Kick-off memo: front guard for the mid-size ATV

Farm and forest owners drive our dealers' 500 to 600 class ATVs through brush, and branches break lamps, grilles and front corners. The dealers want a tubular bumper guard that bolts to the nose. We expect to sell 1,500 a year.

What the vehicle fixes:
- An upright chassis plate with two M10 holes 132 mm apart.
- Two rack lugs, 20 mm wide, with level tops 400 mm above those holes. Their M8 holes are 454 mm apart and 122 mm behind the plate's front face.
- Lugs vary against the plate by 2 mm sideways, 4 mm in height and 4 mm in depth.
- The fitting kit's flange bolts: M8 with 28 x 3 washers, M10 with 30 x 2.5.
- Lamp lenses 180 x 90 mm, centred 380 mm out from the middle and 270 mm above the lower holes.
- Bodywork, open at the mounts: level with the plate's face out to 250 mm from the middle, then sweeping back to 150 mm behind it at 550 mm.

What we need:
- The vehicle weighs 400 kg with its rider, and tyre grip is about 0.7. It may push a tree with the guard's middle or lower edge without bending the guard for good.
- The same for 1,000 N rearward from a sapling at either upper front corner.
- Seen from the front, no branch thicker than 75 mm reaches a lens, and no more than 15% of a lens is shaded.
- Cover reaches 75 mm below the lower holes.
- Tubes stay 20 mm off the bodywork.
- At most 1,270 mm wide, for trail gates, and 8 kg.
- One owner fits it with hand tools, without drilling.
- Five years of mud, salt and pressure washing. Black.
- Factory cost of 90 euros at most.

Our works mills, turns, presses, welds, and cuts and bends tube and sheet. Regular suppliers cast, forge, mould plastics, galvanise, plate, paint and powder coat, and stock standard hardware.

**Design reasoning**

Positions are (out from the middle, back, up) in mm. The datum is on the middle plane, 142 mm ahead of the chassis plate and 166 mm above the lower holes.

**1. What the tree and the sapling do to four bolts**

Full tyre grip gives 400 x 9.81 x 0.7, or about 2,700 N.
- On the lower edge, 75 mm below the lower holes, the lower pair carries 2,700 x 475 / 400 = 3,200 N, so 1,600 N a bolt.
- A sapling pushes 1,000 N at a corner 547 mm out. If the upper pair takes it all, the nearer bolt sees 1,000 x (547 + 227) / 454 = 1,700 N.

These two cases size the brackets. The push on the middle sizes the main tube.

**2. Closed loops round the lamps, not an open bar**

The simplest guard is one crossbar with free ends on two inner posts 169 mm out. In 38 x 1.5 tube its wing is a 378 mm lever: 378 N·m on a section modulus of 1,510 mm³ is 250 MPa. S355 would hold that, but the lamps stay open above the bar, and rods across them would have nothing to end on.

I close each wing instead. The main tube dips under the lamp and rises to the tip, where it meets a brow tube that comes over the lamp. The wings sweep back with the bodywork, so they also steer branches outward.

An upper hoop joins the brow tubes and carries the upper brackets. A lower hoop gives the cover below the bolts. Two struts join it to the main tube and carry the lower brackets.

**3. Steel, and how much of it**

Aluminium would be lighter, but welding roughly halves its strength beside each joint, and the joints are the critical places here. Steel meets 8 kg and costs less.

In bending S235 would do. But I estimate that its sharp saddle corners would start to yield locally from about 1.5 kN on a main tube with a 1.5 mm wall and 2 kN on the lower hoop, short of the 2.7 kN push. So all seven tubes are S355 and the main tube has a 2 mm wall, which lifts these loads to about 1.5 x 355 / 235 x 2 / 1.5 = 3.0 kN and 2 x 355 / 235 = 3.0 kN.

- *Main tube, 38 x 2.* The struts hold it 276 mm apart, so the push gives 2,700 x 276 / 4 = 186 N·m, or 96 MPa.
- *Brow tubes, 38 x 1.5.* One that took the whole sapling load would see 1,000 x 290 / 1,510 = 192 MPa. In 32 x 1.5 that would be 277 MPa, too near yield for a tube whose joint with the upper hoop is already a weak spot. A 2 mm wall here too would add about 0.4 kg and break the mass limit.
- *Lower hoop, 32 x 1.5.* Strut feet 266 mm apart give 180 N·m, or 171 MPa.
- *Struts and upper hoop, 32 x 2.* The brackets are welded to these. Six millimetres of plate on a 2 mm wall is 3 to 1, the most I want to weld.

**4. Two thin rods per lamp**

The open loop would pass a branch of about 165 mm. One 6 mm rod through its middle still leaves about 80 mm, over the 75 mm limit. Two rods leave 67 mm at the widest place. They shade about 11% of the lens, where 10 mm bars would shade 18%. They are S355 round bar, mitred to lie on the tubes.

**5. Brackets that find the holes**

Round clearance holes can't take up 4 mm, so all four mounts are slotted. The feet on the plate set the depth and the tabs on the lugs set the height.

- *Upper:* slots 20 x 14 for M8, so 3 mm to either side and 6 mm fore and aft. With 2 mm of side error, 5 mm fore and aft remains.
- *Lower:* slots 24 x 16 for M10, so 3 mm to either side and 7 mm up and down.

The upper arm rises 20° from the hoop to a level tab. With the tab free to tilt, 1,700 N on a 43 mm step gives 73 N·m at the hoop. A plain 32 x 4 strip would see about 860 MPa. Plate of 8 mm would hold, but it is 4 to 1 on the hoop's wall. A 4 mm gusset under the outer edge brings the stress to about 210 MPa, against 235 MPa for the S235 of both. That leaves out the sideways bending caused by a gusset under one edge only, which must be worked out before release. If it is too much, the arm and gusset become S355. The gusset hangs outside the 20 mm lug.

The lower strap is bent because the strut stands outside the bolt. I estimate 60 N·m, still to be tested. On 34 x 6 that is 294 MPa, so the strap is S355. Between the notches in the fold only 30 x 6 is left, where the same moment would give 333 MPa. That is too close on an estimate: the moment at the fold has to be calculated, and the strap widened if it is no lower.

**6. Making 1,500 a year**

Bending dies and a welding jig pay at this volume; press tools for the brackets don't.

- *Tubes:* cut, rotary-draw bent over a mandrel, coped with a hole saw of the mating tube's diameter, drilled where a vent or drain is needed. Every bend has an 80 mm centre-line radius, so there is one die per tube size. Coped blanks are cut short of the mating axis, so that the ears keep their wall.
- *Brackets:* laser cut, folded once on the brake, coped with the 32 mm saw. Inside radii are 4 mm in the 4 mm sheet and 14 mm in the 6 mm plate.
- *Gussets:* laser cut and coped. One blank serves both sides.
- *Rods:* sawn from drawn bar. Each of the two lengths fits left and right.
- *Frame:* MIG welded, blasted, then powder coated matt black, 80 µm.
- *Bought:* two ribbed polyethylene plugs for 38 mm tube.

Each of the twelve coped tube ends has a 4 mm vent beneath it, so that hot air doesn't blow out the closing weld. Four 5 mm drains at the low points let water out.

**7. Order of assembly**

1. Lay the main tube in the jig.
2. Set the brow tubes and struts on it.
3. Add the upper hoop, then the lower hoop. Tack, then weld every saddle all round while the torch has room.
4. Weld in the four rods.
5. Weld each gusset to its arm, then the arms to the upper hoop and the straps to the struts, with the slots pinned to the jig.
6. Check on a gauge, blast, coat and bake.
7. Tap in the plugs, which would not survive the oven.

**8. Check against the brief**

- *Tree push, 2,700 N, middle and lower edge:* to be tested. The tubes hold in bending, and I estimate that the saddle corners start to yield locally from about 3.0 kN on both the main tube and the lower hoop. Trials must show that S355 takes the 80 mm bends, which stretch the main tube's outer side by 19 / 80 = 24%, and that the frame takes the push, since 0.3 kN is little to spare on an estimate. The lower straps aren't yet shown to hold (section 5).
- *Sapling, 1,000 N:* the tubes hold at 192 MPa. I expect local yield in the crotch between upper hoop and brow tube, so this is missed there until a test shows otherwise. Before release a plate must be welded across the front of each crotch, where the push pulls the joint open and the gusset isn't in the way, its size to be worked out from the stress there and kept within the 8 kg limit. The model doesn't have these plates yet. The upper arms also await their sum.
- *Branch limit, 75 mm:* met with straight rods, 67 mm.
- *Lens shade, 15%:* met, about 11%.
- *Cover 75 mm below the lower holes:* met, 91 mm.
- *Bodywork, 20 mm:* met, 24 mm at the upper hoop.
- *Width, 1,270 mm:* met, 1,147 mm over the plugs.
- *Mass, 8 kg:* met as drawn, 7.8 kg. That leaves 0.2 kg for crotch plates, weld beads, powder and wax, so the finished guard must be weighed.
- *Mount variation:* met. Sideways only 1 mm is left for weld distortion, hence the gauge.
- *One owner, hand tools, no drilling:* met, with four bolts in slots.
- *Five years outdoors:* to be tested. The tube bores are not coated, so they need cavity wax through the drains and the open ends of the brow tubes, after baking and before the plugs go in, a step still to be added to the plan.
- *Cost, 90 euros:* not costed; material, works hours and coating must be priced before release. Plain steel, one bend radius, shared blanks and no press tools serve it. The S355 tubes and the main tube's thicker wall cost more than S235 at 1.5 mm would.

Trade-offs, all accepted but the first:
- A rod bends from about 200 N at its middle. This one stays open, as a bent rod can let a branch over 75 mm through: the dealers must be asked what push the rods should stand.
- The webs beside the slots are only 5 to 7 mm wide.
- A collision at walking pace bends the guard for good.
- Each gusset stands close to the brow tube, so its root is welded from the inner side.

design.py (build123d, millimetres) builds the pieces and their assembly, and ends with product, the parts list, where each made piece names the folder of its shop programs. Its other words: bodies: what moves as one, the first standing still; joins: how the copies of a body hold; order: each copy with the way it comes from, and how far; stands: false if it is held, hung or bolted down; mounted: what a wall, door or bench holds; part_of: the larger machine; carries: the load of its use; yearly: how many are made in a year; spec: the ratings, loads, sizes and flows of such a product.

FILE: design.py
import math
from collections import namedtuple
from functools import cache

from build123d import *

# Tubes
MAIN_D = 38  # main tube and brow tubes
HOOP_D = 32  # hoops and struts
WALL = 1.5  # brow tubes and lower hoop
MAIN_WALL = 2  # main tube, whose saddles take the push of a tree
MOUNT_WALL = 2  # struts and upper hoop, to which the thicker brackets are welded
TUBE_BEND_R = 80  # on the centre line
SAW_RUN = 45  # of the hole saw, to either side of a saddle
SAW_LAP = 2  # of the two cuts that make a saddle on a bend
VENT_D = 4  # one under each saddle
DRAIN_D = 5  # one at each low point of the frame
DRAIN_LEAN = 15  # from straight down toward the back, out of the spray
TIP_OVERHANG = 19  # brow tube past the main tube's axis: 6 of land for the weld, clear of the plug's seat

# Corners of the centre lines as on the vehicle: (out from the middle, back from the nose, up from the nose)
NOSE = (0, 0, 0)  # main tube, from its middle outward
DIP = (256, 46, 18)
CHEEK = (390, 110, -15)
ELBOW = (518, 182, 62)
TIP = (547, 206, 220)
SHOULDER = (270, 90, 182)  # brow tube
CROWN = (164, 102, 224)  # upper hoop
KNEE = (84, 16, -93)  # strut
CHIN = (184, 72, -241)  # lower hoop
JAW = (374, 134, -134)

# Where one piece lands on another, along that one's centre line
STRUT_AT = 140  # main tube, from its middle
BROW_AT = 172
LOWER_HOOP_AT = 437
STRUT_FOOT_AT = 133  # lower hoop, from its middle
UPPER_HOOP_AT = 188  # brow tube, from its foot
DRAINS_AT = {"Main tube": (-400, 0, 400), "Lower hoop": (0,)}  # from the middle: under the cheeks, the nose and the chin

# Headlight rods
ROD_D = 6  # stops brush; a heavy blow bends it
UPPER_ROD_AT = (95, 678)  # brow tube from its foot, main tube from its middle
LOWER_ROD_AT = (250, 628)  # both on the main tube
UPPER_ROD_PLAY, LOWER_ROD_PLAY = 0.1, 0.3  # in the length; a rod is set by sliding it along the tubes, which diverge

# Brackets. The slots give 3 to either side at all four bolts, 6 fore and aft at the upper ones, 7 up and down at the lower ones
CORNER_R = 6

# Upper bracket: an arm with a slotted tab that lies on a lug of the rack frame, and a gusset under its outer edge
ARM_T, ARM_R = 4, 4  # sheet, and inside radius of the fold
ARM_KINK = (229, 222, 238)  # where the fold starts, in the middle of the top face
ARM_L, ARM_W = 138, 32  # the length is the blank's, before it is coped to the hoop
TAB_L = 55
ARM_FOLD = 20  # the arm rises at this angle, and its tab lies level
ARM_SLOT = (20, 14)  # along the tab, for an M8 flange bolt from above on an ISO 7094 washer, 28 x 3
ARM_SLOT_AT = (14, 16)  # from the inner edge and from the end, so far in that the washer lies wholly on the tab
GUSSET_WAIST, GUSSET_END = 18, 15  # depths from the arm's top face
GUSSET_ROOT = 20  # stops short of the bead round the hoop's saddle, and is welded from its open inner side

# Lower bracket: a strap with a slotted foot that lies on the chassis' front plate
STRAP_T, STRAP_R = 6, 14  # sheet, and inside radius of the fold
STRAP_AT = 71  # along the strut from its knee
STRAP_REACH = 84  # from the strut's axis to the fold
STRAP_W = 34
STRAP_SET = 8  # its inner face, outward from the strut's axis: the whole end sits on the tube
STRAP_TOE = 16  # turned inward about the strut
FOOT_L, FOOT_W = 28, 36  # the length is that of its upper edge
FOOT_SLOT = (24, 16)  # for an M10 flange bolt on an ISO 7093 washer, 30 x 2.5
FOOT_SLOT_AT = 13  # from the end
NOTCH, NOTCH_R = 2, 4  # depth and radius of the notch in each edge of the fold, shallow to keep its strength
NOTCH_AT = 50  # degrees round the fold from the strap

# Ribbed plug, as bought
PLUG_HEAD = 2
PLUG_DEEP, PLUG_SKIN = 13, 1.6
RIBS, RIB_H, RIB_W, RIB_PITCH = 4, 1.2, 0.9, 2.8
RIB_GRIP = 0.08  # drawn as fitted; the free ribs grip bores of 33 to 36 and fold as they go in

DEPTH = ARM_KINK[1] + (ARM_T + ARM_R) * math.sin(math.radians(ARM_FOLD)) + TAB_L
LEFT, RIGHT = 1, -1
SIDES = {"Left": LEFT, "Right": RIGHT}
STRUTS = {LEFT: "Left strut", RIGHT: "Right strut"}
OUT, BACK, UP = Vector(0, 1, 0), Vector(0, 0, -1), Vector(-1, 0, 0)  # the vehicle's directions
Tube = namedtuple("Tube", "d wall corners sits_on")  # sits_on: the tubes that carry its first and its last end
Cut = namedtuple("Cut", "at along d depth")
Rod = namedtuple("Rod", "place length mitres")
Fold = namedtuple("Fold", "t radius angle width leg foot notches")  # the fold starts on the x axis, the leg lies toward -y


# ---- Layout of the frame

def spot(corner, side=LEFT):
    out, back, up = corner
    return OUT * side * out + BACK * (back - DEPTH) + UP * up


def way(start, end):
    return (end - start).normalized()


def both_sides(*half):
    return [Vector(p.X, -p.Y, p.Z) for p in half[::-1] if p.Y] + list(half)


def centre_line(corners):
    start = corners[0]
    with BuildLine() as line:
        for before, corner, after in zip(corners, corners[1:], corners[2:]):
            into, onward = way(before, corner), way(corner, after)
            setback = TUBE_BEND_R * math.tan(math.radians(into.get_angle(onward) / 2))
            straight = Line(start, corner - into * setback)
            start = corner + onward * setback
            TangentArc(straight @ 1, start, tangent=into)
        Line(start, corners[-1])
    return line.wire()


def landing(name, distance, start=0.5):
    line = centre_line(TUBES[name].corners)
    return line.position_at(start + distance / line.length)


TUBES = {"Main tube": Tube(MAIN_D, MAIN_WALL, both_sides(*map(spot, (NOSE, DIP, CHEEK, ELBOW, TIP))), ("Right brow tube", "Left brow tube"))}
TUBES["Lower hoop"] = Tube(HOOP_D, WALL, both_sides(spot(CHIN), spot(JAW), landing("Main tube", LOWER_HOOP_AT)), ("Main tube", "Main tube"))
for hand, side in SIDES.items():
    shoulder, tip = spot(SHOULDER, side), spot(TIP, side)
    brow = [landing("Main tube", side * BROW_AT), shoulder, tip + way(shoulder, tip) * TIP_OVERHANG]
    strut = [landing("Main tube", side * STRUT_AT), spot(KNEE, side), landing("Lower hoop", side * STRUT_FOOT_AT)]
    TUBES[f"{hand} brow tube"] = Tube(MAIN_D, WALL, brow, ("Main tube", None))
    TUBES[f"{hand} strut"] = Tube(HOOP_D, MOUNT_WALL, strut, ("Main tube", "Lower hoop"))
TUBES["Upper hoop"] = Tube(HOOP_D, MOUNT_WALL, both_sides(spot(CROWN), landing("Left brow tube", UPPER_HOOP_AT, 0)), ("Right brow tube", "Left brow tube"))

# Each saddle: the coped tube, the tube that carries it, and the two corners of the straight that ends there
SADDLES = [(name, run, *straight) for name, tube in TUBES.items()
           for run, straight in zip(tube.sits_on, (tube.corners[1::-1], tube.corners[-2:])) if run]


def swept(corners, d, bore=0):
    path = centre_line(corners)
    first_bend = (path % 0).cross(corners[2] - corners[1])
    with BuildPart() as tube:
        with BuildSketch(Plane(path @ 0, x_dir=first_bend, z_dir=path % 0)):
            Circle(d / 2)
            if bore:
                Circle(bore / 2, mode=Mode.SUBTRACT)
        sweep(path=path)
    return tube.part


@cache
def envelope(name):
    return swept(TUBES[name].corners, TUBES[name].d)


def meeting(name, start, toward):
    """Where a line from start meets that tube, and the tube's normal there."""
    hits = envelope(name).find_intersection_points(Axis(start, toward))
    return min((hit for hit in hits if (hit[0] - start).dot(toward) > 0), key=lambda hit: (hit[0] - start).length)


# ---- Tubes, each built about its middle corner

def origin(name):
    corners = TUBES[name].corners
    return corners[len(corners) // 2]


def blank_corners(name):
    """A coped end is cut square where its bore meets the other tube, so that its ears keep their wall."""
    bore_r = TUBES[name].d / 2 - TUBES[name].wall
    corners = [p - origin(name) for p in TUBES[name].corners]
    for run, end, before in zip(TUBES[name].sits_on, (0, -1), (1, -2)):
        if run:
            corners[end] += way(corners[end], corners[before]) * round(math.sqrt((TUBES[run].d / 2) ** 2 - bore_r ** 2))
    return corners


def saddle_cuts(run, centre, branch_d):
    """One pass of the hole saw along a straight tube; along a bend, one from each side."""
    line, d = centre_line(TUBES[run].corners), TUBES[run].d
    half = branch_d / 4
    a, b = (line.param_at_point(centre) + k * half / line.length for k in (-1, 1))
    if (line % a).get_angle(line % b) < 1:
        return [Cut(centre - line % a * SAW_RUN, line % a, d, 2 * SAW_RUN)]
    return [Cut(p - t * SAW_RUN, t, d, SAW_RUN + half + SAW_LAP) for p, t in ((line @ a, line % a), (line @ b, -(line % b)))]


def tube_cuts(name):
    """A tube's drains, the saddles at its own ends, and the vents under the tubes that sit on it."""
    down = (-UP).rotate(Axis.Y, DRAIN_LEAN)
    cuts = [Cut(landing(name, at) + down * (TUBES[name].d / 2 + WALL), -down, DRAIN_D, 4 * WALL) for at in DRAINS_AT.get(name, ())]
    for branch, run, start, end in SADDLES:
        point, normal = meeting(run, start, way(start, end))
        if name == branch:
            cuts += saddle_cuts(run, point - normal * TUBES[run].d / 2, TUBES[branch].d)
        elif name == run:
            cuts.append(Cut(point + normal * WALL, -normal, VENT_D, 4 * WALL))
    return [cut._replace(at=cut.at - origin(name)) for cut in cuts]


def coped(blank, cuts):
    with BuildPart() as piece:
        add(blank)
        for cut in cuts:
            with BuildSketch(Plane(cut.at, z_dir=cut.along)):
                Circle(cut.d / 2)
            extrude(amount=cut.depth, mode=Mode.SUBTRACT)
    return piece.part


def coped_tube(name):
    tube = TUBES[name]
    return coped(swept(blank_corners(name), tube.d, tube.d - 2 * tube.wall), tube_cuts(name))


def make_main_tube():
    return coped_tube("Main tube")


def make_upper_hoop():
    return coped_tube("Upper hoop")


def make_lower_hoop():
    return coped_tube("Lower hoop")


def make_left_brow_tube():
    return coped_tube("Left brow tube")


def make_right_brow_tube():
    return coped_tube("Right brow tube")


def make_left_strut():
    return coped_tube("Left strut")


def make_right_strut():
    return coped_tube("Right strut")


# ---- Headlight rods, mitred to lie against the tubes

def rod_between(run, inner, outer, play):
    middle, along = (inner + outer) / 2, way(inner, outer)
    (a, normal_a), (b, normal_b) = meeting(run, middle, -along), meeting("Main tube", middle, along)
    plane = Plane((a + b) / 2, x_dir=along, z_dir=along.cross(normal_a))
    mitres = [round(math.degrees(math.atan(-n.dot(plane.y_dir) / n.dot(along)))) for n in (normal_a, normal_b)]
    return Rod(plane.location, round((b - a).length - play, 1), mitres)


UPPER_RODS = [rod_between(brow, landing(brow, UPPER_ROD_AT[0], 0), landing("Main tube", side * UPPER_ROD_AT[1]), UPPER_ROD_PLAY)
              for brow, side in (("Left brow tube", LEFT), ("Right brow tube", RIGHT))]
LOWER_RODS = [rod_between("Main tube", *(landing("Main tube", side * at) for at in LOWER_ROD_AT), LOWER_ROD_PLAY)
              for side in SIDES.values()]


def mitred_rod(rod):
    with BuildPart() as bar:
        with BuildSketch(Plane.YZ):
            Circle(ROD_D / 2)
        extrude(amount=rod.length, both=True)
        for end, mitre in zip((-1, 1), rod.mitres):
            split(bisect_by=Plane((end * rod.length / 2, 0, 0), z_dir=Vector(-end, 0, 0).rotate(Axis.Z, -mitre)))
    return bar.part


def make_upper_rod():
    return mitred_rod(UPPER_RODS[0])


def make_lower_rod():
    return mitred_rod(LOWER_RODS[0])


# ---- Brackets, each coped to the tube that carries it

def folded(fold):
    hinge = Axis((0, 0, fold.t + fold.radius), (1, 0, 0))
    with BuildPart() as bracket:
        with BuildSketch(Plane.XZ) as section:
            Rectangle(fold.width, fold.t, align=(Align.CENTER, Align.MIN))
        extrude(amount=fold.leg)
        revolve(section.sketch, hinge, fold.angle)
        add(extrude(fold.foot, fold.t, dir=(0, 0, 1), mode=Mode.PRIVATE).rotate(hinge, fold.angle))
        for x, angle in fold.notches:  # round in the flat; folding spreads them outside and closes them inside
            radial = Plane(hinge.position + (x, 0, 0), x_dir=(1, 0, 0), z_dir=Vector(0, 0, -1).rotate(Axis.X, angle))
            for r in (fold.radius - fold.t, fold.radius + 2 * fold.t):
                with BuildSketch(radial.offset(r)):
                    Ellipse(NOTCH_R, NOTCH_R * r / (fold.radius + fold.t / 2))
            loft(mode=Mode.SUBTRACT)
    return bracket.part


def seat_cuts(run, start, plane):
    """The saddle where a bracket that runs from start's origin toward its -y meets that tube, for the piece that lies in plane."""
    point, normal = meeting(run, start.origin, -start.y_dir)
    return [cut._replace(at=plane.to_local_coords(cut.at), along=plane.to_local_coords(plane.origin + cut.along))
            for cut in saddle_cuts(run, point - normal * HOOP_D / 2, HOOP_D)]


def arm_plane(side):
    return Plane(spot(ARM_KINK, side), x_dir=-OUT, z_dir=(-UP).rotate(Axis.Y, ARM_FOLD))


def arm_seat(side):
    return seat_cuts("Upper hoop", arm_plane(side), arm_plane(side))


def upper_bracket_fold(side):
    with BuildSketch() as tab:
        Rectangle(ARM_W, TAB_L, align=(Align.CENTER, Align.MIN))
        fillet(tab.vertices().group_by(Axis.Y)[-1].sort_by(Axis.X)[-1 if side == LEFT else 0], CORNER_R)
        with Locations((side * (ARM_W / 2 - ARM_SLOT_AT[0]), TAB_L - ARM_SLOT_AT[1])):
            SlotOverall(*ARM_SLOT, rotation=90, mode=Mode.SUBTRACT)
    return Fold(ARM_T, ARM_R, ARM_FOLD, ARM_W, ARM_L, tab.sketch, [])


def make_left_upper_bracket():
    return coped(folded(upper_bracket_fold(LEFT)), arm_seat(LEFT))


def make_right_upper_bracket():
    return coped(folded(upper_bracket_fold(RIGHT)), arm_seat(RIGHT))


def gusset_plane(side):
    return Plane(arm_plane(side).location * Plane.YZ.offset(-side * (ARM_W - ARM_T) / 2 - ARM_T / 2).location)


def gusset_seat(side):
    return seat_cuts("Upper hoop", arm_plane(side), gusset_plane(side))


def gusset_outline():
    """Along the arm (x) and down from its top face (y); one blank serves both sides."""
    hinge = Vector(0, ARM_T + ARM_R)
    fold_end, top_end, low_end = (hinge + (Vector(p) - hinge).rotate(Axis.Z, ARM_FOLD)
                                  for p in ((0, ARM_T), (TAB_L, ARM_T), (TAB_L, GUSSET_END)))
    with BuildSketch() as outline:
        with BuildLine():
            Polyline((-ARM_L, GUSSET_ROOT), (-ARM_L, ARM_T), (0, ARM_T))
            TangentArc((0, ARM_T), fold_end, tangent=(1, 0))
            Polyline(fold_end, top_end, low_end)
            ThreePointArc(low_end, (-ARM_L / 2, GUSSET_WAIST), (-ARM_L, GUSSET_ROOT))
        make_face()
        fillet(outline.vertices().sort_by_distance(low_end)[0], ARM_T / 2)
    return outline.sketch


def coped_gusset(side):
    with BuildPart() as blank:
        extrude(gusset_outline(), ARM_T, dir=(0, 0, 1))
    return coped(blank.part, gusset_seat(side))


def make_left_gusset():
    return coped_gusset(LEFT)


def make_right_gusset():
    return coped_gusset(RIGHT)


def strap_plane(side):
    """The strap runs back from the outer side of the strut."""
    _, knee, end = TUBES[STRUTS[side]].corners
    strut = Axis(knee, end - knee)
    inward = side * strut.direction.cross(strut.direction.cross(OUT)).normalized().rotate(strut, -side * STRAP_TOE)
    root = Plane(knee + strut.direction * STRAP_AT, x_dir=BACK.cross(inward), z_dir=inward)
    return root.shift_origin(root.from_local_coords((0, STRAP_REACH))).offset(-STRAP_SET - STRAP_T)


def strap_seat(side):
    return seat_cuts(STRUTS[side], strap_plane(side), strap_plane(side))


def lower_bracket_fold(side):
    """The foot stands square to the vehicle, so its edges slant to the fold."""
    plane, half = strap_plane(LEFT), STRAP_W / 2
    with BuildSketch() as foot:
        with Locations(Pos(side * half, 0) * Rot(Z=-side * round(plane.x_dir.get_angle(UP))) * Pos(-side * FOOT_W / 2, 0)):
            RectangleRounded(FOOT_W, 2 * FOOT_L, CORNER_R)
            with Locations((0, FOOT_L - FOOT_SLOT_AT)):
                SlotOverall(*FOOT_SLOT, mode=Mode.SUBTRACT)
        split(bisect_by=Plane.ZX)
        split(bisect_by=Plane((-side * half, 0, 0), z_dir=(side, 0, 0)))
    notches = [(edge * (half + NOTCH_R - NOTCH), NOTCH_AT) for edge in (-1, 1)]
    return Fold(STRAP_T, STRAP_R, round(plane.z_dir.get_angle(-BACK)), STRAP_W, STRAP_REACH, foot.sketch, notches)


def make_left_lower_bracket():
    return coped(folded(lower_bracket_fold(LEFT)), strap_seat(LEFT))


def make_right_lower_bracket():
    return coped(folded(lower_bracket_fold(RIGHT)), strap_seat(RIGHT))


# ---- Plugs

def make_end_plug():
    bore_r = MAIN_D / 2 - WALL
    with BuildPart() as plug:
        with BuildSketch():
            Circle(MAIN_D / 2)
        extrude(amount=PLUG_HEAD)
        fillet(plug.edges().sort_by(Axis.Z)[-1], 0.4 * PLUG_HEAD)
        with BuildSketch():
            Circle(bore_r - RIB_H)
        extrude(amount=-PLUG_DEEP)
        with Locations(*[(0, 0, -RIB_PITCH * (k + 1)) for k in range(RIBS)]):
            Cylinder(bore_r + RIB_GRIP / 2, RIB_W)
        with BuildSketch():
            Circle(bore_r - RIB_H - PLUG_SKIN)
        extrude(amount=-PLUG_DEEP, mode=Mode.SUBTRACT)
    return plug.part


def plug_plane(hand):
    _, shoulder, end = TUBES[f"{hand} brow tube"].corners
    return Plane(end, z_dir=way(shoulder, end))


if __name__ == "__main__":
    upper_rod, lower_rod, plug = make_upper_rod(), make_lower_rod(), make_end_plug()
    assembly = Compound(children=[
        Location(origin("Main tube")) * make_main_tube(),  # Main tube-1
        Location(origin("Left brow tube")) * make_left_brow_tube(),  # Left brow tube-1
        Location(origin("Right brow tube")) * make_right_brow_tube(),  # Right brow tube-1
        Location(origin("Upper hoop")) * make_upper_hoop(),  # Upper hoop-1
        Location(origin("Lower hoop")) * make_lower_hoop(),  # Lower hoop-1
        Location(origin("Left strut")) * make_left_strut(),  # Left strut-1
        Location(origin("Right strut")) * make_right_strut(),  # Right strut-1
        *[rod.place * upper_rod for rod in UPPER_RODS],  # Upper rod
        *[rod.place * lower_rod for rod in LOWER_RODS],  # Lower rod
        arm_plane(LEFT).location * make_left_upper_bracket(),  # Left upper bracket-1
        arm_plane(RIGHT).location * make_right_upper_bracket(),  # Right upper bracket-1
        gusset_plane(LEFT).location * make_left_gusset(),  # Left gusset-1
        gusset_plane(RIGHT).location * make_right_gusset(),  # Right gusset-1
        strap_plane(LEFT).location * make_left_lower_bracket(),  # Left lower bracket-1
        strap_plane(RIGHT).location * make_right_lower_bracket(),  # Right lower bracket-1
        *[plug_plane(hand).location * plug for hand in SIDES],  # End plug
    ])

BLACK = "#2e2e30 paint"  # matt polyester powder, baked on after welding and before the plugs go in
MILD_STEEL, STRONG_STEEL = "mild steel S235", "structural steel S355"
ARMS, GUSSETS, STRAPS = ([f"{hand} {name}" for hand in SIDES] for name in ("upper bracket", "gusset", "lower bracket"))
MATERIALS = {**dict.fromkeys(TUBES, STRONG_STEEL), **dict.fromkeys([*ARMS, *GUSSETS], MILD_STEEL), **dict.fromkeys([*STRAPS, "Upper rod", "Lower rod"], STRONG_STEEL)}
PUSH = 2700  # N: all that the tyres of a 400 kg vehicle with its rider can push against an obstacle
BRUSH, HAND = 1000, 400  # N: a sapling at a wing tip, and a hand's full force
welds = [[f"{branch}-1", f"{run}-1"] for branch, run, _, _ in SADDLES]
order = [{"put": ["Main tube-1"]}]
fittings, plugs = [], []
for n, (hand, side) in enumerate(SIDES.items(), 1):
    brow, strut, arm, gusset, strap = (f"{hand} {name}-1" for name in ("brow tube", "strut", "upper bracket", "gusset", "lower bracket"))
    welds += [[f"Upper rod-{n}", brow], [f"Upper rod-{n}", "Main tube-1"], [f"Lower rod-{n}", "Main tube-1"],
              [gusset, arm], [gusset, "Upper hoop-1"], [arm, "Upper hoop-1"], [strap, strut]]
    order += [{"put": [f"{name}-1"], "from": way(*TUBES[name].corners[:2]), "travel": 60} for name in (f"{hand} brow tube", f"{hand} strut")]
    fittings += [{"put": [f"Upper rod-{n}"], "from": UPPER_RODS[n - 1].place.z_axis.direction * -side, "travel": 60},
                 {"put": [f"Lower rod-{n}"], "from": LOWER_RODS[n - 1].place.z_axis.direction * side, "travel": 60},
                 {"group": f"{hand} arm", "steps": [{"put": [arm]}, {"put": [gusset], "from": arm_plane(side).z_dir, "travel": 40}]},
                 {"put": [f"@{hand} arm"], "from": arm_plane(side).y_dir, "travel": 60},
                 {"put": [strap], "from": strap_plane(side).y_dir, "travel": 60}]
    plugs += [{"put": [f"End plug-{n}"], "from": plug_plane(hand).z_dir, "travel": 30}]
order += [{"put": ["Upper hoop-1"], "from": [-3, 0, -1], "travel": 80}, {"put": ["Lower hoop-1"], "from": [3, 0, -1], "travel": 80}]

product = {
    "name": "ATV front bumper and brush guard",
    "yearly": 1500,
    "pieces": {
        **{name: {"folder": name.lower().replace(" ", "_"), "material": steel, "finish": BLACK} for name, steel in MATERIALS.items()},
        "End plug": {"bought": "ribbed tube end plug, thin head, for tube dia. 38 x 1-2.5", "material": "polyethylene", "finish": "#2a2a2c plastic", "grams": 5},
    },
    "bodies": {"frame": ["Main tube-1"]},
    "joins": [*([*pair, "weld"] for pair in welds),  # MIG fillets, whose beads aren't drawn
              ["End plug-1", "Left brow tube-1", "press"], ["End plug-2", "Right brow tube-1", "press"]],  # held by their ribs
    "order": order + fittings + plugs,  # the seven tubes are tacked in a jig and welded round before rods and brackets go on
    "stands": False,
    "mounted": [f"{name}-1" for name in ARMS + STRAPS],
    "part_of": "all-terrain vehicle",
    "carries": [{"on": ["Main tube-1"], "newtons": PUSH, "way": BACK}],
    "spec": {"size": [500, 1150, 300], "grams": 7800,
             "loads": [{"on": "Main tube-1", "newtons": PUSH, "way": BACK, "at": spot(NOSE) - BACK * MAIN_D / 2},
                       {"on": "Lower hoop-1", "newtons": PUSH, "way": BACK, "at": landing("Lower hoop", 0) - BACK * HOOP_D / 2},
                       {"on": "Left brow tube-1", "newtons": BRUSH, "way": BACK, "at": spot(TIP) - BACK * MAIN_D / 2},
                       {"on": "Left brow tube-1", "newtons": HAND, "way": -UP, "at": spot(TIP) + UP * MAIN_D / 2}]},
}
